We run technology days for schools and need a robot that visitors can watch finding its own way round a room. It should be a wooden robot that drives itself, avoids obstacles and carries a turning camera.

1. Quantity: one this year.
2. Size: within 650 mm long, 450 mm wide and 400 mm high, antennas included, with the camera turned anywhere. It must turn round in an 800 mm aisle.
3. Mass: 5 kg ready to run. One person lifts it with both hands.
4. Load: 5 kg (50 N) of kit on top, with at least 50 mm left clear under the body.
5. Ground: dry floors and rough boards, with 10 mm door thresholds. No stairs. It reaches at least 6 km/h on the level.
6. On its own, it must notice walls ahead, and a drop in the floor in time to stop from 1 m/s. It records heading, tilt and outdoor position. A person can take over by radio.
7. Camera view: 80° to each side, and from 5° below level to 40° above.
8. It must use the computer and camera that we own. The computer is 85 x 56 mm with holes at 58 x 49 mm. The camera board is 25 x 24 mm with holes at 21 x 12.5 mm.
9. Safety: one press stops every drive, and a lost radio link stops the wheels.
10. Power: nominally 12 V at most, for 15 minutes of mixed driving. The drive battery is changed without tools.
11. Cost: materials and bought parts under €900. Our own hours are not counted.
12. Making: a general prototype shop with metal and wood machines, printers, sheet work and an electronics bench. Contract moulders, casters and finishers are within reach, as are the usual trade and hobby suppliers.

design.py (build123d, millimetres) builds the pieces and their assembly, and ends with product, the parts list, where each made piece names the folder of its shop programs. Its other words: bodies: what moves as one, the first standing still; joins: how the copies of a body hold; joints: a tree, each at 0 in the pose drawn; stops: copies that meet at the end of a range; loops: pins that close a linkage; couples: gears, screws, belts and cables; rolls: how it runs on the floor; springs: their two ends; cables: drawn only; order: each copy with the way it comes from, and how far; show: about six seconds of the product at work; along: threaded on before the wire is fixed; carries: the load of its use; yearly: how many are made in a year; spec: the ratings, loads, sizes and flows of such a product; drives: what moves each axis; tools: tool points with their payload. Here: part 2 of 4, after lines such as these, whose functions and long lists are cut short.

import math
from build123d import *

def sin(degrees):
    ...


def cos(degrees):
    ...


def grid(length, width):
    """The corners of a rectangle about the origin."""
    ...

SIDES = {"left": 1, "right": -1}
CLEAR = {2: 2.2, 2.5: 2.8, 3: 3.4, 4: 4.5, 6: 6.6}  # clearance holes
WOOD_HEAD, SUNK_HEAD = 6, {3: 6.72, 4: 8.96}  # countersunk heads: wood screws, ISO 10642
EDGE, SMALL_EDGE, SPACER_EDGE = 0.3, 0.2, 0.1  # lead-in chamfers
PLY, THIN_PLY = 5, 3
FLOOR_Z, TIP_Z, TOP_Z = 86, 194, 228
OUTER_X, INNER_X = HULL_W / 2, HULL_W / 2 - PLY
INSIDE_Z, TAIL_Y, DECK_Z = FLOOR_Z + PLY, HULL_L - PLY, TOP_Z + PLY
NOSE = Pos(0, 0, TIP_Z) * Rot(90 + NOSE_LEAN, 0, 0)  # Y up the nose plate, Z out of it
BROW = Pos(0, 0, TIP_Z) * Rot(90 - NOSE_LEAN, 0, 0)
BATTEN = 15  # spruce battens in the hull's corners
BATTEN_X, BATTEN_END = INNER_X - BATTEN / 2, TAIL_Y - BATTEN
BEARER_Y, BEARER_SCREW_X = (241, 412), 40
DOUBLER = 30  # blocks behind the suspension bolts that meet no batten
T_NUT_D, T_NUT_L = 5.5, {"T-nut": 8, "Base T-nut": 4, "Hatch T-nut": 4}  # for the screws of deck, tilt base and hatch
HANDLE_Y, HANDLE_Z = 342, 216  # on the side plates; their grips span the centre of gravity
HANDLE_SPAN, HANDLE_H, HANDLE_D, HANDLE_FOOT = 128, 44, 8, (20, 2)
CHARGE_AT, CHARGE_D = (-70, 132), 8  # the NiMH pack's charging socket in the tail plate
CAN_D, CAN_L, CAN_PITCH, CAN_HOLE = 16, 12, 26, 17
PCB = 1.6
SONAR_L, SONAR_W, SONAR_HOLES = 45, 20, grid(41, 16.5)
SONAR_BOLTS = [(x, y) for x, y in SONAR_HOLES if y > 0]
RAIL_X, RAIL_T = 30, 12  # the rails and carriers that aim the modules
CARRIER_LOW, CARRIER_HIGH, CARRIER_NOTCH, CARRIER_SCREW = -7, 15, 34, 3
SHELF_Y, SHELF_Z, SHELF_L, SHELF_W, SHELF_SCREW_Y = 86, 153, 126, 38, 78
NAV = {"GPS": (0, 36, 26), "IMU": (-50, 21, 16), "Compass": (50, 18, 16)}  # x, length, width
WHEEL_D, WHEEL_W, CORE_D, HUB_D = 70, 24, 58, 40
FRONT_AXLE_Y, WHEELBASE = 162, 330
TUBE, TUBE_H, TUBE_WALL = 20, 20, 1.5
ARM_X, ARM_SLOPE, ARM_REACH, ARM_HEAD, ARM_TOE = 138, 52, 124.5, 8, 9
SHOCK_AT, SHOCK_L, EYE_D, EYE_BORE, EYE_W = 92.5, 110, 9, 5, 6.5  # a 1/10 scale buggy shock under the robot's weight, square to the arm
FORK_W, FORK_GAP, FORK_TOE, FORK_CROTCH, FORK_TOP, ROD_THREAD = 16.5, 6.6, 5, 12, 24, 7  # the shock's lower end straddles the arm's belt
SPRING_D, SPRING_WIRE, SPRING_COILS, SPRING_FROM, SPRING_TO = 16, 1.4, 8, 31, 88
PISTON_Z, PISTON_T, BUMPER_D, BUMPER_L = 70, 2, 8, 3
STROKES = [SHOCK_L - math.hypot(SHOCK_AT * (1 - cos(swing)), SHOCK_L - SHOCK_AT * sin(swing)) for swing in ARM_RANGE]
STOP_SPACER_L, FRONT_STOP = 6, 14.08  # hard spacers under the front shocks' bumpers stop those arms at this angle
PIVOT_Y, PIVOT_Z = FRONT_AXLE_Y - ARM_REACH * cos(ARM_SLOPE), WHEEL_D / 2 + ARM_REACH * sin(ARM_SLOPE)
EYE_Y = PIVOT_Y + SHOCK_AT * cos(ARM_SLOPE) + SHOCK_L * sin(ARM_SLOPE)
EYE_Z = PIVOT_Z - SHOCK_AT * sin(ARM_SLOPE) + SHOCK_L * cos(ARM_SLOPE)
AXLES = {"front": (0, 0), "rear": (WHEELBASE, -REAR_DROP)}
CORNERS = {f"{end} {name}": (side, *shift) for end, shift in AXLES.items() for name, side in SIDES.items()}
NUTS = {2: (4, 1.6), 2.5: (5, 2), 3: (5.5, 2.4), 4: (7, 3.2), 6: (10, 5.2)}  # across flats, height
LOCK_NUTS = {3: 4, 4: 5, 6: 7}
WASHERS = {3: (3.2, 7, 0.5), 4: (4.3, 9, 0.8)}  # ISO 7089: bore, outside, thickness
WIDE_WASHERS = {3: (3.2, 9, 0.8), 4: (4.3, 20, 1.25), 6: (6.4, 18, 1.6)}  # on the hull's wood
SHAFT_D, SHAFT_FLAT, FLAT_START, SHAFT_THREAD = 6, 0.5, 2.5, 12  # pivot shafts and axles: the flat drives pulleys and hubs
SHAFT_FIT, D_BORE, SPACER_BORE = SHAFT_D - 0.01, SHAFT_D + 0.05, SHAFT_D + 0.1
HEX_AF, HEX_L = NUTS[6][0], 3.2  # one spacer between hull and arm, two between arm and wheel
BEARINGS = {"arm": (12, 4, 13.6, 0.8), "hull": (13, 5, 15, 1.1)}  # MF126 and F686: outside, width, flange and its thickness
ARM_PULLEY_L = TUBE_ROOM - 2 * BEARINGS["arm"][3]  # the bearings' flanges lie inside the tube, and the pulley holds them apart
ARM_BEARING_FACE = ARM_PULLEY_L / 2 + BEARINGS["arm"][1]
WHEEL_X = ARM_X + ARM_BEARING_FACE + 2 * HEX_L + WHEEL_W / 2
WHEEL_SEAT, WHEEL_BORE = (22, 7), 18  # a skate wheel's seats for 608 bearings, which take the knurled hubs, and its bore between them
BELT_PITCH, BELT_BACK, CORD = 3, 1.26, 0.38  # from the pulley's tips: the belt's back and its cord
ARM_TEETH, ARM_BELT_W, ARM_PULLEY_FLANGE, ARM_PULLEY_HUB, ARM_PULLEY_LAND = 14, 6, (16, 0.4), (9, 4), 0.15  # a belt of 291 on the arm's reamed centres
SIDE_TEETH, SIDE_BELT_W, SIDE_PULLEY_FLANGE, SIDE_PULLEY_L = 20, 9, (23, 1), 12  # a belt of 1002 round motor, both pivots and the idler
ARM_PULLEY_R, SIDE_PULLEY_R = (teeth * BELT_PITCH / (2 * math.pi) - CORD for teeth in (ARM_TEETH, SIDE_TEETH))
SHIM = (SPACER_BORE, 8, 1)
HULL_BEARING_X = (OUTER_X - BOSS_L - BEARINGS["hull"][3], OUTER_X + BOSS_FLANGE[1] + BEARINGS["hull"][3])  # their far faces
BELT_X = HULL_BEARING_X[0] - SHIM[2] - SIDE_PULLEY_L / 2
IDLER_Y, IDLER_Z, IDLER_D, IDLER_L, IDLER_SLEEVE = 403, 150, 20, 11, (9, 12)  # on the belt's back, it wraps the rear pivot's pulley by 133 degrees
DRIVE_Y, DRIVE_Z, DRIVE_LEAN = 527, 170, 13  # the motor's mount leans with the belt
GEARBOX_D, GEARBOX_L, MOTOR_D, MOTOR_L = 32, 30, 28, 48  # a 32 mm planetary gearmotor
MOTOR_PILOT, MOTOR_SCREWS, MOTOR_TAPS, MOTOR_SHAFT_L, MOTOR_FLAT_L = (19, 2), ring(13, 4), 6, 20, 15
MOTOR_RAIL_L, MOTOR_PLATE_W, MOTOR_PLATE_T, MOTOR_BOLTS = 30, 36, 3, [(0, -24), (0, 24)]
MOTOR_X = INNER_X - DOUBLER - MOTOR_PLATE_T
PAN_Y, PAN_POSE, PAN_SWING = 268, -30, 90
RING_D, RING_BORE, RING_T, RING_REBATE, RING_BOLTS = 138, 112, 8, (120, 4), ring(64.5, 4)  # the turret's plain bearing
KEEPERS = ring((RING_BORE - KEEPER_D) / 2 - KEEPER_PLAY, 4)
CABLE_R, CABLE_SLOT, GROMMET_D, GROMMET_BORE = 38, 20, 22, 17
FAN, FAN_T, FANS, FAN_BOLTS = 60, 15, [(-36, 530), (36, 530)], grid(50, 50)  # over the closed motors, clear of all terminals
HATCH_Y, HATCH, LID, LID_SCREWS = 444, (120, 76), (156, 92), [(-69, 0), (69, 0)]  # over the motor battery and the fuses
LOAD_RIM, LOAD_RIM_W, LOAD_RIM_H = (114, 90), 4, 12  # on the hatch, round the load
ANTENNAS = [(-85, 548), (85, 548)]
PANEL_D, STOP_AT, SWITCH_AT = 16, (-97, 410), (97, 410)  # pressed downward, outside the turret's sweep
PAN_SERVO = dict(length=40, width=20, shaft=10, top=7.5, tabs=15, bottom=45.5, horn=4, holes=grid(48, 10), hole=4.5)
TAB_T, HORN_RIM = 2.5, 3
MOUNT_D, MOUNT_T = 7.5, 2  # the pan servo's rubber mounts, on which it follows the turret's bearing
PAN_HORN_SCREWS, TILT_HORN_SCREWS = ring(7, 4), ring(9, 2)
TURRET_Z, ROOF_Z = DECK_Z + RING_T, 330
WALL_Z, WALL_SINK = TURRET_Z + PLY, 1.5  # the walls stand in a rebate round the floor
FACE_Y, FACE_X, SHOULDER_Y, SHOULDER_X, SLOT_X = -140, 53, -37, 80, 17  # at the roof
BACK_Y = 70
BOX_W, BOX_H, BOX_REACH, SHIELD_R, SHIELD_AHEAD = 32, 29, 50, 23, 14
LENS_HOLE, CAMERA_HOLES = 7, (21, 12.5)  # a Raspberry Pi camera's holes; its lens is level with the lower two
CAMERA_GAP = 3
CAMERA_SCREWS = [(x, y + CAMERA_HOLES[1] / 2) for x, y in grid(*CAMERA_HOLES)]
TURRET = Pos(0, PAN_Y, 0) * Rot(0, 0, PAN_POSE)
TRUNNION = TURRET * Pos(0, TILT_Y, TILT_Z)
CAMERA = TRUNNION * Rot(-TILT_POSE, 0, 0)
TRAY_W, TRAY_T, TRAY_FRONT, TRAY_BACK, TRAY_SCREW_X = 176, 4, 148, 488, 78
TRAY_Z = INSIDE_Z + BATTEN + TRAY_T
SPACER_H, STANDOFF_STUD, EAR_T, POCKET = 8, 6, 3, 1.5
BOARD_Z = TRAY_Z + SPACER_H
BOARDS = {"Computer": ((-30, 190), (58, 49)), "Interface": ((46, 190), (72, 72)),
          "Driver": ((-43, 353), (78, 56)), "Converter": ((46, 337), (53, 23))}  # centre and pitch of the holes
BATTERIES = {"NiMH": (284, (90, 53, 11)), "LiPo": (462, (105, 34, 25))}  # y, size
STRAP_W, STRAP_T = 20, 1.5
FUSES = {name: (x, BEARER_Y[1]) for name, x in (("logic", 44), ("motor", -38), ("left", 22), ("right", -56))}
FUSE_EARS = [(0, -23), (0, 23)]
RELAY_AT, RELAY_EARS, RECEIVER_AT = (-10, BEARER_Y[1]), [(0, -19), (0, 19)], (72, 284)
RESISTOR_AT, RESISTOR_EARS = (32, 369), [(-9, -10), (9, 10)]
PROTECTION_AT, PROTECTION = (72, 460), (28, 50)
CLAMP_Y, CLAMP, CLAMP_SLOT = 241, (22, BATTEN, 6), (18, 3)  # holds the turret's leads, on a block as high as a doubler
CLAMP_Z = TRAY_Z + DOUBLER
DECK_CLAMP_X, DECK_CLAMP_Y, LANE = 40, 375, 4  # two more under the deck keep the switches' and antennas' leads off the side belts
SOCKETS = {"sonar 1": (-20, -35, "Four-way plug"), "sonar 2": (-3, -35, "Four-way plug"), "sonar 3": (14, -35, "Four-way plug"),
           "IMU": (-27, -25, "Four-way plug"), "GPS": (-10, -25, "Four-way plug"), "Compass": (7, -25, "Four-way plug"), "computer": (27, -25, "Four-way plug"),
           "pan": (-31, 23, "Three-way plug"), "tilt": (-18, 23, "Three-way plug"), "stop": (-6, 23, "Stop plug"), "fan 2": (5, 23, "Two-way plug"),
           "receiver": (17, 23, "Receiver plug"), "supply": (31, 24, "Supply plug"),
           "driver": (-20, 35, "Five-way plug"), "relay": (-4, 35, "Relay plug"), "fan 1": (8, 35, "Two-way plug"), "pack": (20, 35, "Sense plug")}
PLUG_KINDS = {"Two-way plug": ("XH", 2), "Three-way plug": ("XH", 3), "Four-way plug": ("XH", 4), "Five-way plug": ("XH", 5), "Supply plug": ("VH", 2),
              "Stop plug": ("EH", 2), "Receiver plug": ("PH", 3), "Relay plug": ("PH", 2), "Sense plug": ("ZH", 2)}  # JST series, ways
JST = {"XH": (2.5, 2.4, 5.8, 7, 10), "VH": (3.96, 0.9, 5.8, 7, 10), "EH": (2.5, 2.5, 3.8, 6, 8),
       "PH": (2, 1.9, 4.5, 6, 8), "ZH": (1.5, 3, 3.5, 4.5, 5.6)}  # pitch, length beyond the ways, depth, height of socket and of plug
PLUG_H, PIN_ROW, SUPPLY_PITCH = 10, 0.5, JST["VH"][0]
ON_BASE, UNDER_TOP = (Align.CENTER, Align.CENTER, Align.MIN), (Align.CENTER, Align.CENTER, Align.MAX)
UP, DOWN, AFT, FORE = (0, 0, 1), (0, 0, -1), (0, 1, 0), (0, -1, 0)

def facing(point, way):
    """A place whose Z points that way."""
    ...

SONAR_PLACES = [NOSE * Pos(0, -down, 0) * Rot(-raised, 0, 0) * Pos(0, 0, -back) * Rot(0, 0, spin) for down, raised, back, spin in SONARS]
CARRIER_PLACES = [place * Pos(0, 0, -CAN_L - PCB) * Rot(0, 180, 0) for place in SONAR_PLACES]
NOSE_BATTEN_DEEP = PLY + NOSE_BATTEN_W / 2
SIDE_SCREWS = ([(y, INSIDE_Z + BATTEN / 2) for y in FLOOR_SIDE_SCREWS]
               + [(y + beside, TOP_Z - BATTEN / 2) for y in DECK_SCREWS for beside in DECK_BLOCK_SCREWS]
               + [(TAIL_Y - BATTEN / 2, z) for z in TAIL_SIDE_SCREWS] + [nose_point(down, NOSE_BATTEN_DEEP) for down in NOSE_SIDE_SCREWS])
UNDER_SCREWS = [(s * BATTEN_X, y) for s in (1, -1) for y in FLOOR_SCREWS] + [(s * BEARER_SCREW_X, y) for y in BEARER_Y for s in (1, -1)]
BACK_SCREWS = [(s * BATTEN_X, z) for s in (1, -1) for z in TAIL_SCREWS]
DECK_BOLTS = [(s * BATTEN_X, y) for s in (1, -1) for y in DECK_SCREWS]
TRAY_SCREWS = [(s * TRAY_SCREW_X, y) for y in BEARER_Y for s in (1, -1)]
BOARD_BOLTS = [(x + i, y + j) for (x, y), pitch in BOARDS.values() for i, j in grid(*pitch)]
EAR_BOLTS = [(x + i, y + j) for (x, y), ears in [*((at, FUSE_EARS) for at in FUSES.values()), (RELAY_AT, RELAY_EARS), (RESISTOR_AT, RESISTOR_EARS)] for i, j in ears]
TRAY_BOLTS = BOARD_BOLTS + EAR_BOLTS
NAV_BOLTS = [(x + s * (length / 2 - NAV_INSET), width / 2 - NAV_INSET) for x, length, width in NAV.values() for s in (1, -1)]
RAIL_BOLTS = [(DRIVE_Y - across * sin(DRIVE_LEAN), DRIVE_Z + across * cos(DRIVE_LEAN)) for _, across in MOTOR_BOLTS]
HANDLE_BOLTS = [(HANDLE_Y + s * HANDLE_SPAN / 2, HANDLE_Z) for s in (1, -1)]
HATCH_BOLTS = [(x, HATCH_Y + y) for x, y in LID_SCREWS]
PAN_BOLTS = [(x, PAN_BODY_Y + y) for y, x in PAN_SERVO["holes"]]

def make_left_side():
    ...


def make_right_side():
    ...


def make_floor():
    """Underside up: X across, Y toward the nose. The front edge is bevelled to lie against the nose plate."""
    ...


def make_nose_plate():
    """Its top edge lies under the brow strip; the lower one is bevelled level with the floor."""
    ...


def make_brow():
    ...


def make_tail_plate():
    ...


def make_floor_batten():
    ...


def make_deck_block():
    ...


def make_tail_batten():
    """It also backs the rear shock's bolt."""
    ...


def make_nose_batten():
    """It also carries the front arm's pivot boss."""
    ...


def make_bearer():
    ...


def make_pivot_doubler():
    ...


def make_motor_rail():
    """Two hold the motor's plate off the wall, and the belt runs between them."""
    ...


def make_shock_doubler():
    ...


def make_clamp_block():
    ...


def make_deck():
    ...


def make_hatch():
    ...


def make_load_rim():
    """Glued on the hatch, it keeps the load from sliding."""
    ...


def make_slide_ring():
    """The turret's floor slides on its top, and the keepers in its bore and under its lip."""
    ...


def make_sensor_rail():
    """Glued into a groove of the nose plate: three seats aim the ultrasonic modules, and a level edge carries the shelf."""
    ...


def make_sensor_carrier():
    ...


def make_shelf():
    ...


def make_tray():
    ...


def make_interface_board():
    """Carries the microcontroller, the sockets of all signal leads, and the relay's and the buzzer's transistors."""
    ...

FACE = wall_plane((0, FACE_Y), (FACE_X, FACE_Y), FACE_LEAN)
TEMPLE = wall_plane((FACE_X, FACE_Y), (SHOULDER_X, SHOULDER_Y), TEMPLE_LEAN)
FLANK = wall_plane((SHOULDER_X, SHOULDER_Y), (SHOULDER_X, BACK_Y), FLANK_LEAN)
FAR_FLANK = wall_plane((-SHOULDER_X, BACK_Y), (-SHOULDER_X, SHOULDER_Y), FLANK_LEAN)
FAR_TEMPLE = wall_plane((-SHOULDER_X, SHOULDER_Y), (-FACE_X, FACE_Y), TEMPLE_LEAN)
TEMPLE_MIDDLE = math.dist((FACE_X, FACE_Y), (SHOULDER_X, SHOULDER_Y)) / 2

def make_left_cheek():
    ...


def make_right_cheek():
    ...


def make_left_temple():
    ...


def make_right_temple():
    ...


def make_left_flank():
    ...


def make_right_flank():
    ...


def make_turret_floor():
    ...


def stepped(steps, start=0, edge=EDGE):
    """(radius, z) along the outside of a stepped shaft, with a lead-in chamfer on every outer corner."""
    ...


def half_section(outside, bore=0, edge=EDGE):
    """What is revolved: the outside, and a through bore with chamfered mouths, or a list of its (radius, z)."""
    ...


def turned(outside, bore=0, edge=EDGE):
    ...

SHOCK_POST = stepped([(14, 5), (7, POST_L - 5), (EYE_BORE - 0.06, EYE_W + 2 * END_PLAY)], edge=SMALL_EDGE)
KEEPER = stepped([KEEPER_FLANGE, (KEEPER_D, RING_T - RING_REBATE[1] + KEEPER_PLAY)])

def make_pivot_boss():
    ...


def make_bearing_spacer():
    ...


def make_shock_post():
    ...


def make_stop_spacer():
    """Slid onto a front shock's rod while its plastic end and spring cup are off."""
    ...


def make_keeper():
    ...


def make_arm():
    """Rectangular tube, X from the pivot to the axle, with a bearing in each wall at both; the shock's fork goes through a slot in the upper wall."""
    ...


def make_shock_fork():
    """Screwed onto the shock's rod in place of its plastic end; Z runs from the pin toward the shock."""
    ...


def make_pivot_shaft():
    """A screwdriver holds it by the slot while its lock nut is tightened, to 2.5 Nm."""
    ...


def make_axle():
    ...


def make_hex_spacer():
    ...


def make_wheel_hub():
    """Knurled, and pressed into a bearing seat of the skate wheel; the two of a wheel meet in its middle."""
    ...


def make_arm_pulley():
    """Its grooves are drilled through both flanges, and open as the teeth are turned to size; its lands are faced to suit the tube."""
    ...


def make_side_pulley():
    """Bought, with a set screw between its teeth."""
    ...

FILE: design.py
def belt_line(wheels, out):
    """What a belt encloses, so far outside its teeth. wheels: centre and radius of each, anticlockwise; negative where it bears on the belt's back."""
    wheels = [(Vector(centre), radius + out) for centre, radius in wheels]
    runs = []
    for (a, first), (b, second) in zip(wheels, wheels[1:] + wheels[:1]):
        aside = (b - a).normalized().rotate(Axis.Z, math.degrees(math.asin((first - second) / (b - a).length)) - 90)
        runs.append((a + aside * first, b + aside * second))
    with BuildSketch() as enclosed:
        with BuildLine():
            for (start, end), (onward, _) in zip(runs, runs[1:] + runs[:1]):
                Line(start, end)
                TangentArc(end, onward, tangent=(end - start).normalized())
        make_face()
    return enclosed.sketch


def toothed_belt(wheels, width):  # its teeth, which lie in the pulleys' grooves, are left out
    with BuildPart() as belt:
        extrude(belt_line(wheels, BELT_BACK), width / 2, both=True)
        extrude(belt_line(wheels, 0), width, both=True, mode=Mode.SUBTRACT)
    return belt.part


def make_arm_belt():
    return toothed_belt([((x, 0), ARM_PULLEY_R) for x in (0, ARM_REACH)], ARM_BELT_W)


def make_side_belt():
    """From the front pivot over the idler, under the rear pivot, round the motor and back."""
    front, rear = (((PIVOT_Y + aft, PIVOT_Z + up), SIDE_PULLEY_R) for aft, up in AXLES.values())
    return toothed_belt([front, ((IDLER_Y, IDLER_Z), -IDLER_D / 2 - BELT_BACK), rear, ((DRIVE_Y, DRIVE_Z), SIDE_PULLEY_R)], SIDE_BELT_W)


def make_idler_sleeve():
    """The fixed part of the idler, with its two bearings."""
    return make_collar(SPACER_BORE, *IDLER_SLEEVE)


def make_idler():
    return turned(stepped([(IDLER_D, IDLER_L)], (IDLER_SLEEVE[1] - IDLER_L) / 2), IDLER_SLEEVE[0] + 0.1)


def make_motor_plate():
    with BuildPart() as plate:
        with BuildSketch():
            RectangleRounded(MOTOR_PLATE_W, math.dist(*MOTOR_BOLTS) + BATTEN, 4)
        extrude(amount=MOTOR_PLATE_T)
        Hole(MOTOR_PILOT[0] / 2 + 0.1)
        with Locations(*MOTOR_SCREWS):
            Hole(CLEAR[3] / 2)
        with Locations(*MOTOR_BOLTS):
            Hole(CLEAR[4] / 2)
    return plate.part


# ================================================================ Standard parts
HEADS = {"ISO4762": {3: (5.5, 3), 4: (7, 4)}, "ISO7380": {3: (5.7, 1.65), 4: (7.6, 2.2), 6: (10.5, 3.3)},
         "ISO7045": {2: (4, 1.6), 2.5: (5, 2.1), 3: (5.6, 2.4)}, "TAPPING": {2.2: (4.2, 1.8)}, "ISO10642": {d: (head, 0) for d, head in SUNK_HEAD.items()},
         "WOOD": {3: (WOOD_HEAD, 0)}, "ISO4026": {3: (3, 0)}}  # diameter, height above the work


def make_screw(kind, d, length):
    across, high = HEADS[kind][d]
    if high:
        crown = {"ISO4762": 0.45, "ISO7380": 0.22}.get(kind, 0.3) * across
        head = [(crown, high), (across * (0.5 if kind == "ISO4762" else 0.42), 0.6 * high), (across / 2, 0.2 * high), (across / 2, 0), (d / 2, 0)]
    else:
        head = [(across / 2, 0), (d / 2, (d - across) / 2 - 0.001)]
    point = [(d / 2, d - length), (0.2, -length)] if kind in ("WOOD", "TAPPING") else [(d / 2, 0.12 * d - length), (0.38 * d, -length)]
    with BuildPart() as screw:
        with BuildSketch(Plane.XZ):
            Polygon((0, high), *head, *point, (0, -length), align=None)
        revolve()
        with BuildSketch(Plane.XY.offset(high)):
            if kind in ("WOOD", "TAPPING", "ISO7045"):
                Rectangle(0.9 * d, 0.2 * d)
                Rectangle(0.2 * d, 0.9 * d)
            else:
                RegularPolygon((0.25 if kind == "ISO4026" else 0.33) * d, 6, major_radius=False)
        extrude(amount=-0.35 * d, mode=Mode.SUBTRACT)
    return screw.part


def make_thumb_screw():  # without its knurl
    return turned(stepped([(4, 10), (16, 3.5)], -10, 0.4))


def make_nut(d, flats=None, height=None, collar=0):
    flats, height = flats or NUTS[d][0], height or NUTS[d][1]
    with BuildPart() as nut:
        with BuildSketch():
            RegularPolygon(flats / 2, 6, major_radius=False)
        extrude(amount=height)
        if collar:
            Cylinder(0.45 * flats, collar, align=ON_BASE)
        Hole(d / 2)
    return nut.part


def make_lock_nut(d):
    return make_nut(d, collar=LOCK_NUTS[d])


def make_collar(bore, outside, length):
    """A washer, spacer or bearing ring."""
    with BuildPart() as collar:
        Cylinder(outside / 2, length, align=ON_BASE)
        Hole(bore / 2)
    return collar.part


def race(place):
    """The diameter at which a bearing's inner ring ends."""
    return SHAFT_D + 0.32 * (BEARINGS[place][0] - SHAFT_D)


def make_inner_ring(place):
    return make_collar(SHAFT_D, race(place), BEARINGS[place][1])


def make_outer_ring(place):
    """With balls and seals; it stands on its flange."""
    outside, width, *flange = BEARINGS[place]
    return turned(stepped([flange, (outside, width - flange[1])], edge=0.1), race(place) + 0.4, 0.1)


def make_sleeve_nut():
    """A tapped barrel as long as the arm is wide, under a flat slotted head."""
    with BuildPart() as nut:
        revolve(half_section(stepped([(EYE_BORE - 0.06, TUBE), (9, 1.4)], -TUBE, SMALL_EDGE)))
        with Locations(facing((0, 0, -TUBE), DOWN)):
            Hole(3 / 2, TUBE - 1)
        with Locations((0, 0, 1.4)):
            Box(9, 1, 0.7, align=UNDER_TOP, mode=Mode.SUBTRACT)
    return nut.part


def make_standoff():
    with BuildPart() as standoff:
        with BuildSketch():
            RegularPolygon(NUTS[2.5][0] / 2, 6, major_radius=False)
        extrude(amount=SPACER_H)
        Cylinder(2.5 / 2, STANDOFF_STUD, align=UNDER_TOP)
        with Locations((0, 0, SPACER_H)):
            Hole(2.5 / 2, SPACER_H - 1)
    return standoff.part


def make_t_nut(name):  # without its prongs
    return turned(stepped([(13, 1), (T_NUT_D, T_NUT_L[name])], -1, 0.2), 4, 0.2)


# ================================================================ Bought units
def core_outline():
    """The skate wheel's black core, which runs on inside the clear tyre."""
    half, seat, web = WHEEL_W / 2, WHEEL_SEAT[0] / 2, WHEEL_W / 2 - WHEEL_SEAT[1]
    side = [(WHEEL_BORE / 2, web), (seat, web), (seat, half), (seat + 2, half), (seat + 2.5, half - 4), (HUB_D / 2 - 2.5, half - 4),
            (HUB_D / 2 - 2, half - 0.3), (HUB_D / 2, half - 0.3), (HUB_D / 2, half - 2), (CORE_D / 2 - 4, half - 3.5), (CORE_D / 2, half - 7)]
    return side + [(r, -z) for r, z in side[::-1]]


def make_wheel_core():
    with BuildPart() as core:
        with BuildSketch(Plane.XZ):
            Polygon(*core_outline(), align=None)
        revolve()
    return core.part


def make_tyre():
    with BuildPart() as tyre:
        with BuildSketch(Plane.XZ):
            with Locations((HUB_D / 2, 0)):
                Ellipse((WHEEL_D - HUB_D) / 2, WHEEL_W / 2)
                Rectangle(WHEEL_D, WHEEL_D, align=(Align.MIN, Align.CENTER), mode=Mode.INTERSECT)
            Polygon(*core_outline()[::-1], align=None, mode=Mode.SUBTRACT)
        revolve()
    return tyre.part


def make_shock_rod():
    """Along Z from the fork's pin: the rod's M3 end, rod and piston."""
    end = FORK_TOP - ROD_THREAD
    with BuildPart() as rod:
        with BuildSketch(Plane.XZ):
            Polygon((0, end), (3 / 2, end), (3 / 2, FORK_TOP), (1.75, FORK_TOP),
                    (1.75, PISTON_Z), (4.95, PISTON_Z), (4.95, PISTON_Z + PISTON_T), (0, PISTON_Z + PISTON_T), align=None)
        revolve()
    return rod.part


def make_spring_cup():
    """Slid onto the rod from below, it stands on the fork and carries the spring."""
    with BuildPart() as cup:
        with BuildSketch(Plane.XZ):
            Polygon((1.75, FORK_TOP), (3, FORK_TOP), (SPRING_D / 2, SPRING_FROM - 2), (SPRING_D / 2, SPRING_FROM), (1.75, SPRING_FROM), align=None)
        revolve()
    return cup.part


def make_shock_bumper():
    return make_collar(3.5, BUMPER_D, BUMPER_L)


def make_shock_body():
    """The oil cylinder with its preload collar, cap and upper eye; the rubber bumper meets its foot at full stroke."""
    floor, foot, cap = PISTON_Z + STROKES[0], SPRING_FROM + BUMPER_L + STROKES[1], SHOCK_L - 12
    with BuildPart() as body:
        with BuildSketch(Plane.XZ):
            Polygon((1.8, foot), (5, foot), (6.2, foot + 4), (6.2, SPRING_TO), (SPRING_D / 2, SPRING_TO), (SPRING_D / 2, SPRING_TO + 4), (6.2, SPRING_TO + 4),
                    (6.2, cap), (7.5, cap), (7.5, cap + 5), (2.5, cap + 7), (2.5, SHOCK_L - 3), (0, SHOCK_L - 3), (0, cap + 4), (5, cap + 4),
                    (5, floor), (1.8, floor), align=None)
        revolve()
        with Locations((0, 0, SHOCK_L)):
            Cylinder(EYE_D / 2, EYE_W, rotation=(0, 90, 0))
            Cylinder(EYE_BORE / 2, EYE_W, rotation=(0, 90, 0), mode=Mode.SUBTRACT)
    return body.part


def make_shock_spring():
    rise, radius = SPRING_TO - SPRING_FROM - SPRING_WIRE, (SPRING_D - SPRING_WIRE) / 2
    with BuildPart() as spring:
        with BuildLine():
            coil = Helix(rise / SPRING_COILS, rise, radius, center=(0, 0, SPRING_WIRE / 2))
        with BuildSketch(Plane(origin=coil @ 0, z_dir=coil % 0)):
            Circle(SPRING_WIRE / 2)
        sweep(is_frenet=True)
    return spring.part


def make_gearmotor():
    """Closed motor and gearbox. The face is at Z = 0, with the shaft along +Z; two leads leave the side of the end cap."""
    with BuildPart() as case:
        revolve(half_section(stepped([(MOTOR_D, MOTOR_L), (GEARBOX_D, GEARBOX_L), (MOTOR_PILOT[0] - 0.05, MOTOR_PILOT[1])], -GEARBOX_L - MOTOR_L, 0.5)))
        Hole(SHAFT_D / 2 + 0.03, 12)
        with Locations(*MOTOR_SCREWS):
            Hole(3 / 2, MOTOR_TAPS)
    return case.part


def make_gearmotor_shaft():
    with BuildPart() as shaft:
        revolve(half_section(stepped([(SHAFT_FIT, MOTOR_SHAFT_L + 11.9)], -11.9)))
        with Locations((SHAFT_D / 2 - SHAFT_FLAT, 0, MOTOR_SHAFT_L)):
            Box(1, SHAFT_D, MOTOR_FLAT_L, align=(Align.MIN, Align.CENTER, Align.MAX), mode=Mode.SUBTRACT)
    return shaft.part


def make_servo_case(servo):
    """The horn's face is at Z = 0; the case hangs below it and runs toward +X."""
    middle, reach = servo["length"] / 2 - servo["shaft"], max(x for x, _ in servo["holes"])
    with BuildPart() as case:
        with BuildSketch(Plane.XY.offset(-servo["top"])):
            with Locations((middle, 0)):
                RectangleRounded(servo["length"], servo["width"], 1.6)
        extrude(amount=servo["top"] - servo["bottom"])
        with Locations((0, 0, -servo["top"])):
            Cylinder(5.7, servo["top"] - servo["horn"] - 2.5, align=ON_BASE)
        with Locations((middle, 0, -servo["tabs"])):
            Box(2 * reach + 2 * servo["hole"] - 0.8, servo["width"] - 1, TAB_T, align=UNDER_TOP)
            with Locations(*servo["holes"]):
                Hole(servo["hole"] / 2)
        Hole(5.1 / 2, servo["tabs"])
    return case.part


def make_servo_horn(servo, screws, hole):
    """The output shaft with its horn: round for four screws, a double arm for two."""
    with BuildPart() as horn:
        revolve(half_section(stepped([(5, servo["tabs"] - servo["horn"] - 2.5), (7, 2.4 + servo["horn"])], 0.1 - servo["tabs"], 0.2)))
        with BuildSketch():
            if len(screws) > 2:
                Circle(math.hypot(*screws[0]) + HORN_RIM)
            else:
                SlotCenterPoint((0, 0), screws[0], 2 * HORN_RIM)
        extrude(amount=-servo["horn"])
        with Locations(*screws):
            Hole(hole / 2)
    return horn.part


def make_servo_mount():
    """A rubber grommet in a tab of the pan servo; its brass eyelet is left out."""
    return turned(stepped([(MOUNT_D, MOUNT_T), (PAN_SERVO["hole"], TAB_T), (MOUNT_D, MOUNT_T)], -MOUNT_T - TAB_T), 3.2, SMALL_EDGE)


def circuit(length, width, holes, hole, parts, centre=(0, 0)):
    """A bought circuit board on Z = 0. parts: (x, y, length, width, height), under the board if the height is negative."""
    with BuildPart() as board:
        with Locations(centre):
            Box(length, width, PCB, align=ON_BASE)
        for place in holes:
            with Locations(place):
                Hole(hole / 2)
        for x, y, part_length, part_width, height in parts:
            with Locations((x, y, PCB if height > 0 else height)):
                Box(part_length, part_width, abs(height), align=ON_BASE)
    return board.part


SONAR_PLUG = (0, 8.2, 10.5, 2.6, -12)


def make_sonar_board():
    """Crystal in front, three chips behind. On the edge opposite the crystal a straight header is soldered in place of the angled one, and bears the plug."""
    return circuit(SONAR_L, SONAR_W, SONAR_HOLES, CLEAR[2], [(0, -7, 10, 3.5, 3.5), SONAR_PLUG, *[(x, -2, 4, 9, -1.6) for x in (-12, 0, 12)]])


def make_sonar_can():
    with BuildPart() as can:
        Cylinder(CAN_D / 2, CAN_L, align=UNDER_TOP)
        fillet(can.edges().sort_by(Axis.Z)[-1], 0.6)
        Hole(CAN_D / 2 - 1.4, 3)
    return can.part


def make_sonar_mesh():
    with BuildPart() as mesh:
        Cylinder(CAN_D / 2 - 1.4, 1, align=ON_BASE)
        Cone(3.5, 1.5, 2, align=ON_BASE)
    return mesh.part


def make_nav_module(name):
    x, length, width = NAV[name]
    holes = [(a - x, b) for a, b in NAV_BOLTS if abs(a - x) < length / 2]
    chip = (0, -3, 18, 18, 5) if name == "GPS" else (0, -2, 4, 4, 1)
    return circuit(length, width, holes, CLEAR[2], [chip, (0, width / 2 - 2, 7.5, 3.5, PLUG_H)])


def make_camera():
    """Lens along +Z; the ribbon's connector is behind the lower edge."""
    with BuildPart() as camera:
        add(circuit(25, 24, CAMERA_SCREWS, 2.3, [(0, 0, 8.5, 8.5, CAMERA_GAP - 0.2), (0, -7, 20, 5, -2.5)], centre=(0, 2.5)))
        Cylinder(LENS_HOLE / 2 - 0.4, PCB + CAMERA_GAP + 1.5, align=ON_BASE)
    return camera.part


GPIO, CSI, DONGLE = (0, 24.5, 51, 5, 8.5), (12.5, -16.5, 4, 21, 5.5), (59, 1, 12, 14, 8)
DRIVER_TERMINALS, DRIVER_PLUG = (0, 22, 58, 10, 12), (0, -26, 15, 6, PLUG_H)
CONVERTER_IN, CONVERTER_OUT = (24, 0, 8, 11, 10), (-24, 0, 8, 11, 10)


def make_computer():
    """Raspberry Pi, with a Wi-Fi stick in one port."""
    ports = [(44, 19, 18, 14, 15.5), (44, 1, 18, 14, 15.5), (42.5, -18, 21, 16, 13.5), (-0.5, -23, 15, 11, 6), (-22, -25.5, 8, 5, 3)]
    return circuit(85, 56, grid(*BOARDS["Computer"][1]), 2.75, [GPIO, CSI, DONGLE, (-4, 3, 14, 14, 5), *ports], centre=(10, 0))


def make_driver():
    transistors = [(x, y, 7, 6, 2.3) for x in (-27, -15, 15, 27) for y in (-4, 8)]
    return circuit(84, 62, grid(*BOARDS["Driver"][1]), 3, [DRIVER_TERMINALS, DRIVER_PLUG, (0, 4, 10, 10, 14), *transistors])


def make_converter():
    return circuit(60, 30, grid(*BOARDS["Converter"][1]), 3, [CONVERTER_IN, CONVERTER_OUT, (-6, 0, 13, 13, 9), (9, 0, 10, 15, 12)])


def eared(size, ears, tabs):
    """A housing with two screw ears, and push-on tabs on its top."""
    with BuildPart() as housing:
        Box(*size, align=ON_BASE)
        with BuildSketch():
            SlotCenterPoint((0, 0), ears[0], 9)
        extrude(amount=EAR_T)
        with Locations(*ears):
            Hole(CLEAR[2.5] / 2)
        with Locations(*[(x, y, size[2]) for x, y in tabs]):
            Box(6.3, 2, PLUG_H, align=ON_BASE)
    return housing.part


FUSE_BODY, FUSE_TABS = (14, 36, 12), [(0, -15), (0, 15)]
RELAY_BODY, RELAY_TABS = (28, 28, 25), {"make": (-8, 9), "common": (-8, -9), "break": (8, -9), "coil 1": (8, 3), "coil 2": (8, 9)}


def make_fuse_holder():
    with BuildPart() as holder:
        add(eared(FUSE_BODY, FUSE_EARS, FUSE_TABS))
        with Locations((0, 0, FUSE_BODY[2])):
            Box(5, 19, 6, align=UNDER_TOP, mode=Mode.SUBTRACT)
    return holder.part


def make_fuse():
    with BuildPart() as fuse:
        Box(5.04, 19, 18, align=ON_BASE)  # ATO blade fuse, gripped by its holder
    return fuse.part


def make_breaker():
    with BuildPart() as breaker:
        add(make_fuse())  # it has an ATO fuse's blades
        with Locations((0, 0, 6.5)):
            Box(6.6, 20, 20, align=ON_BASE)
    return breaker.part


def make_relay():
    return eared(RELAY_BODY, RELAY_EARS, RELAY_TABS.values())


RESISTOR_BODY, RESISTOR_LUG = (28, 14, 14), 24


def make_brake_resistor():
    """Wire-wound in an aluminium case, with two feet and a solder lug at each end."""
    with BuildPart() as resistor:
        Box(*RESISTOR_BODY, align=ON_BASE)
        with Locations(*RESISTOR_EARS):
            Box(10, 8, EAR_T, align=ON_BASE)
            Hole(CLEAR[2.5] / 2)
        with Locations((0, 0, RESISTOR_BODY[2] / 2)):
            Cylinder(1.5, 2 * RESISTOR_LUG + 3, rotation=(0, 90, 0))
    return resistor.part


SENSE_L = 10


def make_sense_resistor():
    """The upper leg of a voltage divider, in shrink sleeve at the terminal that it taps."""
    return turned(stepped([(3, SENSE_L)]))


RECEIVER = (22, 32, 12)


def make_receiver():
    with BuildPart() as receiver:
        Box(*RECEIVER, align=ON_BASE)
        fillet(receiver.edges().filter_by(Axis.Z), 2)
    return receiver.part


PACK_PAD, LOAD_PAD, BALANCE_PLUG = (-8, 20, 8, 6, 1), (-8, -20, 8, 6, 1), (8, 0, 5, 11, 7)


def make_protection():
    return circuit(*PROTECTION, [], 0, [PACK_PAD, LOAD_PAD, BALANCE_PLUG, *[(-6, y, 10, 7, 2.3) for y in (-9, 0, 9)]])


def make_cable_clamp():  # its foam jaws close on the leads, and are left out
    with BuildPart() as clamp:
        Box(*CLAMP, align=ON_BASE)
        with Locations((0, 0, CLAMP[2] / 2)):
            Box(CLAMP_SLOT[0], CLAMP[1], CLAMP_SLOT[1], mode=Mode.SUBTRACT)
    return clamp.part


def make_grommet():
    """A quick-fit grommet: its small bead is pushed through the hole from above."""
    return turned(stepped([(GROMMET_D + 1.6, 2), (GROMMET_D, PLY), (GROMMET_D + 5, 2)], -2, 0.6), GROMMET_BORE, 0.8)


BATTERY_POLES = 38


def make_battery(name):
    length, width, height = BATTERIES[name][1]
    with BuildPart() as battery:
        with BuildSketch():
            RectangleRounded(length, width, 3)
        extrude(amount=height)
        with Locations((BATTERY_POLES, 0, height), (-BATTERY_POLES, 0, height)):
            Box(6, 5, 5, align=ON_BASE)
    return battery.part


def make_strap(name):
    """Hook-and-loop tape round a battery and the tray."""
    _, width, height = BATTERIES[name][1]
    with BuildPart() as strap:
        with BuildSketch(Plane.YZ):
            with Locations((0, (height - TRAY_T + POCKET) / 2)):
                RectangleRounded(width + 2 * STRAP_T, height + TRAY_T - POCKET + 2 * STRAP_T, STRAP_T)
                Rectangle(width, height + TRAY_T - POCKET, mode=Mode.SUBTRACT)
        extrude(amount=STRAP_W / 2, both=True)
    return strap.part


def make_load_strap():
    """Two halves of hook-and-loop tape, closed over the empty rim; the hatch's thumb screws go through their eyelets."""
    inner, end = LOAD_RIM[0] / 2 + 0.2, LID[0] / 2 - 1
    outer, top = inner + STRAP_T, LOAD_RIM_H + STRAP_T
    with BuildPart() as strap:
        with BuildSketch(Plane.XZ):
            Polygon((-end, 0), (-inner, 0), (-inner, LOAD_RIM_H), (inner, LOAD_RIM_H), (inner, 0), (end, 0),
                    (end, STRAP_T), (outer, STRAP_T), (outer, top), (-outer, top), (-outer, STRAP_T), (-end, STRAP_T), align=None)
        extrude(amount=STRAP_W / 2, both=True)
        with Locations(*LID_SCREWS):
            Hole(CLEAR[4] / 2)
    return strap.part


def make_plug(kind):
    """A keyed JST socket with its plug in it."""
    series, ways = PLUG_KINDS[kind]
    pitch, ends, depth, low, high = JST[series]
    with BuildPart() as plug:
        Box(pitch * ways + ends, depth, low, align=ON_BASE)
        Box(pitch * ways + ends - 1.7, 0.7 * depth, high, align=ON_BASE)
    return plug.part


def make_fan():
    with BuildPart() as fan:
        with BuildSketch():
            RectangleRounded(FAN, FAN, 5)
            Circle(FAN / 2 - 1.5, mode=Mode.SUBTRACT)
        extrude(amount=FAN_T)
        Cylinder(12, FAN_T - 1, align=ON_BASE)
        Box(FAN - 2, 3, 2, align=ON_BASE)
        Box(3, FAN - 2, 2, align=ON_BASE)
        with PolarLocations(19, 7):
            with Locations(Pos(0, 0, FAN_T / 2 + 0.5) * Rot(35, 0, 0)):
                Box(16, 12, 1)
        with Locations(*FAN_BOLTS):
            Hole(CLEAR[3] / 2)
    return fan.part


def make_handle():
    half = HANDLE_SPAN / 2
    with BuildPart() as handle:
        with BuildLine(Plane.YZ):
            FilletPolyline((-half, 0), (-half, HANDLE_H), (half, HANDLE_H), (half, 0), radius=half / 2)
        with BuildSketch():
            with Locations((0, -half)):
                Circle(HANDLE_D / 2)
        sweep()
        with Locations((0, half), (0, -half)):
            Cylinder(HANDLE_FOOT[0] / 2, HANDLE_FOOT[1], align=ON_BASE)
            Hole(4 / 2, 10)
    return handle.part


SMA = 6.35  # 1/4-36 thread


def make_antenna_socket():
    with BuildPart() as socket:
        revolve(half_section(stepped([(4, 6), (SMA, 2 + PLY + 8)], -8)))
        with BuildSketch():
            RegularPolygon(4, 6, major_radius=False)
        extrude(amount=-2)
    return socket.part


def make_antenna():
    with BuildPart() as antenna:
        with BuildSketch(Plane.XZ):
            Polygon((SMA / 2, 0), (5, 0), (5, 20), (4.2, 22), (4.2, 40), (3, 106), (2, 108), (0, 108), (0, 6), (SMA / 2, 6), align=None)
        revolve()
    return antenna.part


PANEL_DEPTH, CHARGE_DEPTH = 30, 13


def make_charging_socket():
    """For a 5.5 x 2.1 plug."""
    with BuildPart() as jack:
        revolve(half_section(stepped([(6.5, CHARGE_DEPTH - 8), (CHARGE_D, 8), (10, 2)], -CHARGE_DEPTH, SMALL_EDGE)))
        Hole(5.6 / 2, 7)
        Cylinder(2 / 2, 7, align=UNDER_TOP)
    return jack.part


def make_panel_switch(button):
    """A 16 mm panel switch under a button of those steps; its two tags end at PANEL_DEPTH."""
    with BuildPart() as switch:
        revolve(half_section(stepped([(14, 10), (PANEL_D, 14), (20, 2), *button], 6 - PANEL_DEPTH, 0.8)))
        with Locations((4, 0, -PANEL_DEPTH), (-4, 0, -PANEL_DEPTH)):
            Box(1, 3, 6, align=ON_BASE)
    return switch.part


# ================================================================ Places
FLIP = Rot(180, 0, 0)
WALLS = [Plane.YZ.offset(side * INNER_X).location for side in SIDES.values()]
PIVOTS = [Pos(side * ARM_X, PIVOT_Y + aft, PIVOT_Z + up) * Rot(-ARM_SLOPE, 0, 0) for side, aft, up in CORNERS.values()]
ARMS = [pivot * Plane.YZ.location for pivot in PIVOTS]
SHOCKS = [pivot * Pos(0, SHOCK_AT, 0) for pivot in PIVOTS]
DRIVES = [Plane((side * MOTOR_X, DRIVE_Y, DRIVE_Z), (0, -cos(DRIVE_LEAN), -sin(DRIVE_LEAN)), (side, 0, 0)).location for side in SIDES.values()]
PAN = Pos(0, PAN_Y, TURRET_Z) * Rot(0, 0, 90)
TILT = TRUNNION * Plane((BOX_W / 2, 0, 0), DOWN, (-1, 0, 0)).location
BOX_SIDE = CAMERA * Plane.YZ.location
BOX_FACE = CAMERA * Pos(0, PLY - BOX_REACH, 0) * Plane.XZ.location
CAMERA_BOARD = BOX_FACE * Pos(0, 0, -CAMERA_GAP - PCB)
COMPUTER = Pos(*BOARDS["Computer"][0], BOARD_Z) * Rot(0, 0, 180)
TAIL = Plane((0, TAIL_Y, 0), (-1, 0, 0), AFT).location


def on_corners(x, y, z, way=1):
    """A place at each corner of the suspension, x out from the middle, with X up and Z outward (way = 1) or inward."""
    return [Plane((side * x, y + aft, z + up), UP, (side * way, 0, 0)).location for side, aft, up in CORNERS.values()]


def by_corner(*places):
    """Several lists of four places, corner after corner."""
    return [place for corner in zip(*places) for place in corner]


def on_pivots(x, way=1):
    return on_corners(x, PIVOT_Y, PIVOT_Z, way)


def on_axles(x, way=1):
    return on_corners(x, FRONT_AXLE_Y, WHEEL_D / 2, way)


def on_drives(z, points=((0, 0),), turn=Rot(0, 0, 0)):
    """So far outward from each gearmotor's face."""
    return [drive * Pos(x, y, z) * turn for drive in DRIVES for x, y in points]


def on_idlers(x, way=1):
    return on_walls(x, [(IDLER_Y, IDLER_Z)], way)


def on_walls(x, points, way=1):
    """A place at each (y, z) of both side plates, x out from the middle, with Z outward (way = 1) or inward."""
    return [Plane((side * x, y, z), UP, (side * way, 0, 0)).location for side in SIDES.values() for y, z in points]


def level(z, points, turn=Rot(0, 0, 0)):
    return [Pos(x, y, z) * turn for x, y in points]


def top_of(place, part, x=0, y=0):
    """On the plug or terminal of a bought board."""
    return (place * Pos(part[0] + x, part[1] + y, PCB + part[4] if part[4] > 0 else part[4])).position


def socket(name):
    (x, y), _ = BOARDS["Interface"]
    return Vector(x + SOCKETS[name][0], y + SOCKETS[name][1], BOARD_Z + PCB)


def sockets(kind):
    return [Pos(socket(name)) for name, (_, _, its) in SOCKETS.items() if its == kind]


ARM_IN, ARM_OUT = ARM_X - TUBE / 2, ARM_X + TUBE / 2
PIN_Y, PIN_Z = PIVOT_Y + SHOCK_AT * cos(ARM_SLOPE), PIVOT_Z - SHOCK_AT * sin(ARM_SLOPE)
BACKING_X, POST_END = INNER_X - BATTEN, OUTER_X + SHOCK_POST[-1][1]
ARM_BEARINGS = by_corner(*[on(ARM_X + way * ARM_PULLEY_L / 2, way) for on in (on_pivots, on_axles) for way in (-1, 1)])
HULL_BEARINGS = by_corner(on_pivots(HULL_BEARING_X[0]), on_pivots(HULL_BEARING_X[1], -1))
HEX_SPACERS = by_corner(on_pivots(HULL_BEARING_X[1]), *[on_axles(ARM_X + ARM_BEARING_FACE + k * HEX_L) for k in (0, 1)])
SIDE_PULLEYS = on_pivots(BELT_X) + on_drives(BELT_X - MOTOR_X)
IDLER_X = BACKING_X - WIDE_WASHERS[6][2]
DECK_FANS = [(x + i, y + j) for x, y in FANS for i, j in FAN_BOLTS]
DECK_RING = [(x, PAN_Y + y) for x, y in RING_BOLTS]
DECK_CLAMPS = [(side * DECK_CLAMP_X, DECK_CLAMP_Y) for side in SIDES.values()]
DRIVER, CONVERTER = (Pos(*BOARDS[name][0], BOARD_Z) for name in ("Driver", "Converter"))
DRIVER_WAYS = {name: top_of(DRIVER, DRIVER_TERMINALS, 9.6 * (k - 2.5)) for k, name in enumerate(("right +", "right -", "+", "-", "left -", "left +"))}
TAPS = [DRIVER_WAYS["+"] - (0, 3.2, 0), top_of(CONVERTER, CONVERTER_IN, 2.2, 3.5)]  # where the two batteries' voltages are measured
PAN_TABS_Z, FUSE_Z = TURRET_Z - PAN_SERVO["tabs"], TRAY_Z + FUSE_BODY[2] - 6
SET_UP = Rot(0, 90, 0)  # a set screw's Z along +X

if __name__ == "__main__":
    wood_screw, m2_screw, m2_nut = make_screw("WOOD", 3, 16), make_screw("ISO7045", 2, 10), make_nut(2)
    m3_washer, m4_washer = (make_collar(*sizes) for sizes in WASHERS.values())
    each = lambda piece, places: [place * piece for place in places]

    assembly = Compound(children=[
        # Hull
        Pos(0, 0, INSIDE_Z) * FLIP * make_floor(),  # Floor-1
        WALLS[0] * make_left_side(),  # Left side-1
        WALLS[1] * make_right_side(),  # Right side-1
        NOSE * make_nose_plate(),  # Nose plate-1
        BROW * make_brow(),  # Brow-1
        TAIL * make_tail_plate(),  # Tail plate-1
        *each(make_floor_batten(), [Pos(s * BATTEN_X, 0, INSIDE_Z + BATTEN / 2) for s in (1, -1)]),  # Floor batten
        *each(make_deck_block(), level(TOP_Z - BATTEN / 2, DECK_BOLTS)),  # Deck block
        *each(make_tail_batten(), [Pos(s * BATTEN_X, TAIL_Y - BATTEN / 2, 0) * Rot(90, 0, 0) for s in (1, -1)]),  # Tail batten
        *each(make_nose_batten(), [NOSE * Pos(s * BATTEN_X, 0, -NOSE_BATTEN_DEEP) for s in (1, -1)]),  # Nose batten
        *each(make_pivot_doubler(), [Plane.YZ.offset(s * BATTEN_X).location for s in (1, -1)]),  # Pivot doubler
        *each(make_shock_doubler(), [Pos(s * BATTEN_X, EYE_Y, EYE_Z) for s in (1, -1)]),  # Shock doubler
        *each(make_bearer(), [Pos(0, y, INSIDE_Z + BATTEN / 2) * Rot(0, 0, 90) for y in BEARER_Y]),  # Bearer
        *each(wood_screw, [facing((s * OUTER_X, y, z), (s, 0, 0)) for s in (1, -1) for y, z in SIDE_SCREWS]),  # Side screw
        *each(wood_screw, level(FLOOR_Z, UNDER_SCREWS, FLIP)),  # Floor screw
        *each(wood_screw, [TAIL * Pos(x, z, PLY) for x, z in BACK_SCREWS]),  # Tail screw
        *each(make_t_nut("T-nut"), level(TOP_Z - BATTEN, DECK_BOLTS)),  # T-nut
        *each(make_pivot_boss(), on_pivots(OUTER_X)),  # Pivot boss
        *each(make_handle(), on_walls(OUTER_X, [(HANDLE_Y, HANDLE_Z)])),  # Handle
        *each(make_collar(*WIDE_WASHERS[4]), on_walls(INNER_X, HANDLE_BOLTS, -1)),  # Handle washer
        *each(make_screw("ISO7380", 4, 14), on_walls(INNER_X - WIDE_WASHERS[4][2], HANDLE_BOLTS, -1)),  # Handle screw
        TAIL * Pos(*CHARGE_AT, PLY) * make_charging_socket(),  # Charging socket-1
        TAIL * Pos(*CHARGE_AT) * FLIP * make_nut(CHARGE_D, 11, 2),  # Socket nut-1
        # Sensors in the nose
        *each(make_sensor_rail(), [Plane.YZ.offset(s * RAIL_X).location for s in (1, -1)]),  # Sensor rail
        *each(make_sensor_carrier(), CARRIER_PLACES),  # Sensor carrier
        *each(make_screw("WOOD", 3, 12), [place * Pos(s * RAIL_X, CARRIER_SCREW, PLY) for place in CARRIER_PLACES for s in (1, -1)]),  # Carrier screw
        *each(make_sonar_board(), [place * Pos(0, 0, -CAN_L - PCB) for place in SONAR_PLACES]),  # Sonar board
        *each(make_sonar_can(), [place * Pos(s * CAN_PITCH / 2, 0, 0) for place in SONAR_PLACES for s in (1, -1)]),  # Sonar can
        *each(make_sonar_mesh(), [place * Pos(s * CAN_PITCH / 2, 0, -3) for place in SONAR_PLACES for s in (1, -1)]),  # Sonar mesh
        *each(m2_screw, [place * Pos(x, y, -CAN_L) for place in SONAR_PLACES for x, y in SONAR_BOLTS]),  # Sonar screw
        *each(m2_nut, [place * Pos(x, y, PLY) for place in CARRIER_PLACES for x, y in SONAR_BOLTS]),  # Sonar nut
        Pos(0, SHELF_Y, SHELF_Z) * make_shelf(),  # Shelf-1
        *each(wood_screw, level(SHELF_Z + PLY, [(s * RAIL_X, SHELF_SCREW_Y) for s in (1, -1)])),  # Shelf screw
        Pos(NAV["GPS"][0], SHELF_Y, SHELF_Z + PLY) * make_nav_module("GPS"),  # GPS-1
        Pos(NAV["IMU"][0], SHELF_Y, SHELF_Z + PLY) * make_nav_module("IMU"),  # IMU-1
        Pos(NAV["Compass"][0], SHELF_Y, SHELF_Z + PLY) * make_nav_module("Compass"),  # Compass-1
        *each(m2_screw, [Pos(x, SHELF_Y + y, SHELF_Z + PLY + PCB) for x, y in NAV_BOLTS]),  # Module screw
        *each(m2_nut, [Pos(x, SHELF_Y + y, SHELF_Z) * FLIP for x, y in NAV_BOLTS]),  # Module nut
        # Equipment tray
        Pos(0, 0, TRAY_Z) * make_tray(),  # Tray-1
        *each(wood_screw, level(TRAY_Z, TRAY_SCREWS)),  # Tray screw
        COMPUTER * make_computer(),  # Computer-1
        Pos(*BOARDS["Interface"][0], BOARD_Z) * make_interface_board(),  # Interface board-1
        *each(make_plug("Two-way plug"), sockets("Two-way plug")),  # Two-way plug
        *each(make_plug("Three-way plug"), sockets("Three-way plug")),  # Three-way plug
        *each(make_plug("Four-way plug"), sockets("Four-way plug")),  # Four-way plug
        *each(make_plug("Five-way plug"), sockets("Five-way plug")),  # Five-way plug
        *each(make_plug("Supply plug"), sockets("Supply plug")),  # Supply plug
        *each(make_plug("Stop plug"), sockets("Stop plug")),  # Stop plug
        *each(make_plug("Receiver plug"), sockets("Receiver plug")),  # Receiver plug
        *each(make_plug("Relay plug"), sockets("Relay plug")),  # Relay plug
        *each(make_plug("Sense plug"), sockets("Sense plug")),  # Sense plug
        DRIVER * make_driver(),  # Motor driver-1
        CONVERTER * make_converter(),  # Converter-1
        *each(make_sense_resistor(), [Pos(tap) for tap in TAPS]),  # Sense resistor
        *each(make_standoff(), level(TRAY_Z, BOARD_BOLTS)),  # Standoff
        *each(make_screw("ISO7045", 2.5, 8), level(BOARD_Z + PCB, BOARD_BOLTS)),  # Board screw
        *each(make_screw("ISO7045", 2.5, 10), level(TRAY_Z + EAR_T, EAR_BOLTS)),  # Ear screw
        *each(make_nut(2.5), level(TRAY_Z - TRAY_T, TRAY_BOLTS, FLIP)),  # Tray nut
        *each(make_fuse_holder(), level(TRAY_Z, FUSES.values())),  # Fuse holder
        Pos(*FUSES["logic"], FUSE_Z) * make_fuse(),  # Logic fuse-1
        Pos(*FUSES["motor"], FUSE_Z) * make_fuse(),  # Motor fuse-1
        *each(make_breaker(), level(FUSE_Z, [FUSES[name] for name in SIDES])),  # Motor breaker
        Pos(*RESISTOR_AT, TRAY_Z) * make_brake_resistor(),  # Brake resistor-1
        Pos(*RELAY_AT, TRAY_Z) * make_relay(),  # Relay-1
        Pos(*RECEIVER_AT, TRAY_Z) * make_receiver(),  # Receiver-1
        Pos(*PROTECTION_AT, TRAY_Z) * make_protection(),  # Pack protection-1
        Pos(0, CLAMP_Y, TRAY_Z + DOUBLER / 2) * Rot(0, 0, 90) * make_clamp_block(),  # Clamp block-1
        *each(make_cable_clamp(), [Pos(0, CLAMP_Y, CLAMP_Z), *level(TOP_Z, DECK_CLAMPS, FLIP)]),  # Cable clamp
        Pos(0, BATTERIES["NiMH"][0], TRAY_Z - POCKET) * make_battery("NiMH"),  # NiMH pack-1
        Pos(0, BATTERIES["NiMH"][0], TRAY_Z - POCKET) * make_strap("NiMH"),  # NiMH strap-1
        Pos(0, BATTERIES["LiPo"][0], TRAY_Z - POCKET) * make_battery("LiPo"),  # LiPo pack-1
        Pos(0, BATTERIES["LiPo"][0], TRAY_Z - POCKET) * make_strap("LiPo"),  # LiPo strap-1
        # Motors and side belts
        *each(make_motor_rail(), on_drives(MOTOR_PLATE_T + DOUBLER / 2, MOTOR_BOLTS, Rot(0, 0, 90))),  # Motor rail
        *each(make_motor_plate(), on_drives(0)),  # Motor plate
        *each(make_gearmotor(), on_drives(0)),  # Gearmotor
        *each(make_gearmotor_shaft(), on_drives(0)),  # Gearmotor shaft
        *each(make_screw("ISO7380", 3, 8), on_drives(MOTOR_PLATE_T, MOTOR_SCREWS)),  # Motor screw
        *each(make_collar(*WIDE_WASHERS[4]), on_walls(OUTER_X, RAIL_BOLTS)),  # Mount washer
        *each(make_screw("ISO7380", 4, 45), on_walls(OUTER_X + WIDE_WASHERS[4][2], RAIL_BOLTS)),  # Mount bolt
        *each(make_lock_nut(4), on_walls(MOTOR_X, RAIL_BOLTS, -1)),  # Mount lock nut
        *each(make_side_pulley(), SIDE_PULLEYS),  # Side pulley
        *each(make_screw("ISO4026", 3, 5), [place * Pos(SHAFT_D / 2 - SHAFT_FLAT + 5, 0, 0) * SET_UP for place in SIDE_PULLEYS]),  # Pulley set screw
        *each(make_side_belt(), [Plane.YZ.offset(s * BELT_X).location for s in (1, -1)]),  # Side belt
        *each(make_screw("ISO7380", 6, 45), on_idlers(OUTER_X + WIDE_WASHERS[6][2])),  # Idler bolt
        *each(make_collar(*WIDE_WASHERS[6]), on_idlers(OUTER_X) + on_idlers(IDLER_X)),  # Idler washer
        *each(make_idler_sleeve(), on_idlers(IDLER_X, -1)),  # Idler sleeve
        *each(make_idler(), on_idlers(IDLER_X, -1)),  # Idler
        *each(make_lock_nut(6), on_idlers(IDLER_X - IDLER_SLEEVE[1], -1)),  # Idler lock nut
        # Arms, with their shafts and belts
        *each(make_arm(), ARMS),  # Arm
        *each(make_pivot_shaft(), on_pivots(ARM_X + ARM_BEARING_FACE)),  # Pivot shaft
        *each(make_inner_ring("hull"), HULL_BEARINGS),  # Hull inner ring
        *each(make_outer_ring("hull"), HULL_BEARINGS),  # Hull outer ring
        *each(make_bearing_spacer(), on_pivots(HULL_BEARING_X[0] + BEARINGS["hull"][1])),  # Bearing spacer
        *each(make_collar(*SHIM), on_pivots(HULL_BEARING_X[0], -1)),  # Pulley shim
        *each(make_lock_nut(6), on_pivots(BELT_X - SIDE_PULLEY_L / 2, -1)),  # Pivot lock nut
        *each(make_inner_ring("arm"), ARM_BEARINGS),  # Arm inner ring
        *each(make_outer_ring("arm"), ARM_BEARINGS),  # Arm outer ring
        *each(make_arm_pulley(), by_corner(on_pivots(ARM_X), on_axles(ARM_X))),  # Arm pulley
        *each(make_arm_belt(), ARMS),  # Arm belt
        *each(make_hex_spacer(), HEX_SPACERS),  # Hex spacer
        # Shocks
        *each(make_shock_fork(), SHOCKS),  # Shock fork
        *each(make_shock_rod(), SHOCKS),  # Shock rod
        *each(make_spring_cup(), SHOCKS),  # Spring cup
        *each(make_stop_spacer(), [place * Pos(0, 0, SPRING_FROM) for place in SHOCKS[:2]]),  # Stop spacer
        *each(make_shock_bumper(), [place * Pos(0, 0, SPRING_FROM + raised) for place, raised in zip(SHOCKS, (STOP_SPACER_L, STOP_SPACER_L, 0, 0))]),  # Shock bumper
        *each(make_shock_body(), SHOCKS),  # Shock body
        *each(make_shock_spring(), [place * Pos(0, 0, SPRING_FROM) for place in SHOCKS]),  # Shock spring
        *each(make_sleeve_nut(), on_corners(ARM_OUT, PIN_Y, PIN_Z)),  # Shock pin
        *each(m3_washer, on_corners(ARM_IN, PIN_Y, PIN_Z, -1)),  # Pin washer
        *each(make_screw("ISO4762", 3, 10), on_corners(ARM_IN - WASHERS[3][2], PIN_Y, PIN_Z, -1)),  # Pin screw
        *each(make_shock_post(), on_corners(OUTER_X, EYE_Y, EYE_Z)),  # Shock post
        *each(make_screw("ISO4762", 3, 50), on_corners(POST_END + WASHERS[3][2], EYE_Y, EYE_Z)),  # Shock bolt
        *each(m3_washer, on_corners(POST_END, EYE_Y, EYE_Z)),  # Shock washer
        *each(make_collar(*WIDE_WASHERS[3]), on_corners(BACKING_X, EYE_Y, EYE_Z, -1)),  # Shock wide washer
        *each(make_lock_nut(3), on_corners(BACKING_X - WIDE_WASHERS[3][2], EYE_Y, EYE_Z, -1)),  # Shock lock nut
        # Wheels
        *each(make_axle(), on_axles(ARM_X - ARM_BEARING_FACE, -1)),  # Axle
        *each(make_wheel_hub(), by_corner(on_axles(WHEEL_X, -1), on_axles(WHEEL_X))),  # Wheel hub
        *each(make_lock_nut(6), on_axles(WHEEL_X + WHEEL_W / 2)),  # Axle lock nut
        *each(make_wheel_core(), on_axles(WHEEL_X)),  # Wheel core
        *each(make_tyre(), on_axles(WHEEL_X)),  # Tyre
        # Deck
        Pos(0, 0, TOP_Z) * make_deck(),  # Deck-1
        *each(make_screw("ISO10642", 4, 20), level(DECK_Z, DECK_BOLTS)),  # Deck screw
        *each(make_t_nut("Hatch T-nut"), level(TOP_Z, HATCH_BOLTS)),  # Hatch T-nut
        Pos(0, HATCH_Y, DECK_Z) * make_hatch(),  # Hatch-1
        Pos(0, HATCH_Y, DECK_Z + THIN_PLY) * make_load_rim(),  # Load rim-1
        Pos(0, HATCH_Y, DECK_Z + THIN_PLY) * make_load_strap(),  # Load strap-1
        *each(make_thumb_screw(), level(DECK_Z + THIN_PLY + STRAP_T, HATCH_BOLTS)),  # Hatch screw
        Pos(*STOP_AT, DECK_Z) * make_panel_switch([(12, 8), (28, 8)]),  # Stop button-1
        Pos(*SWITCH_AT, DECK_Z) * make_panel_switch([(13, 3)]),  # Main switch-1
        *each(make_nut(PANEL_D, 19, 3), level(TOP_Z, (STOP_AT, SWITCH_AT), FLIP)),  # Panel nut
        PAN * make_servo_case(PAN_SERVO),  # Pan servo-1
        TURRET * Pos(0, 0, TURRET_Z) * make_servo_horn(PAN_SERVO, PAN_HORN_SCREWS, 3),  # Pan horn-1
        *each(make_servo_mount(), level(PAN_TABS_Z, PAN_BOLTS)),  # Servo mount
        *each(make_screw("ISO7380", 3, 16), level(PAN_TABS_Z - TAB_T - MOUNT_T, PAN_BOLTS, FLIP)),  # Pan servo screw
        *each(make_lock_nut(3), level(DECK_Z, PAN_BOLTS)),  # Pan servo nut
        Pos(0, PAN_Y, DECK_Z) * make_slide_ring(),  # Slide ring-1
        *each(make_screw("ISO7045", 3, 12), level(TOP_Z, DECK_RING, FLIP)),  # Ring screw
        *each(make_fan(), [Pos(*FANS[0], TOP_Z - FAN_T), Pos(*FANS[1], TOP_Z) * FLIP]),  # Fan
        *each(make_screw("ISO7045", 3, 25), level(DECK_Z, DECK_FANS)),  # Fan screw
        *each(make_lock_nut(3), level(TOP_Z - FAN_T, DECK_FANS, FLIP)),  # Fan nut
        *each(make_antenna_socket(), level(TOP_Z, ANTENNAS)),  # Antenna socket
        *each(make_nut(SMA, 8, 2), level(DECK_Z, ANTENNAS)),  # Antenna nut
        *each(make_antenna(), level(DECK_Z + 2, ANTENNAS)),  # Antenna
        # Turret
        TURRET * Pos(0, 0, TURRET_Z) * make_turret_floor(),  # Turret floor-1
        *each(make_screw("ISO7045", 3, 8), [TURRET * place for place in level(WALL_Z, PAN_HORN_SCREWS)]),  # Pan horn screw
        *each(make_keeper(), [TURRET * place for place in level(TURRET_Z - KEEPER[-1][1], KEEPERS)]),  # Keeper
        *each(make_screw("ISO10642", 3, 12), [TURRET * place for place in level(WALL_Z, KEEPERS)]),  # Keeper screw
        TURRET * FACE.location * make_left_cheek(),  # Left cheek-1
        TURRET * FACE.location * make_right_cheek(),  # Right cheek-1
        TURRET * TEMPLE.location * make_left_temple(),  # Left temple-1
        TURRET * FAR_TEMPLE.location * Pos(2 * TEMPLE_MIDDLE, 0, 0) * make_right_temple(),  # Right temple-1
        TURRET * FLANK.location * make_left_flank(),  # Left flank-1
        TURRET * FAR_FLANK.location * Pos(BACK_Y - SHOULDER_Y, 0, 0) * make_right_flank(),  # Right flank-1
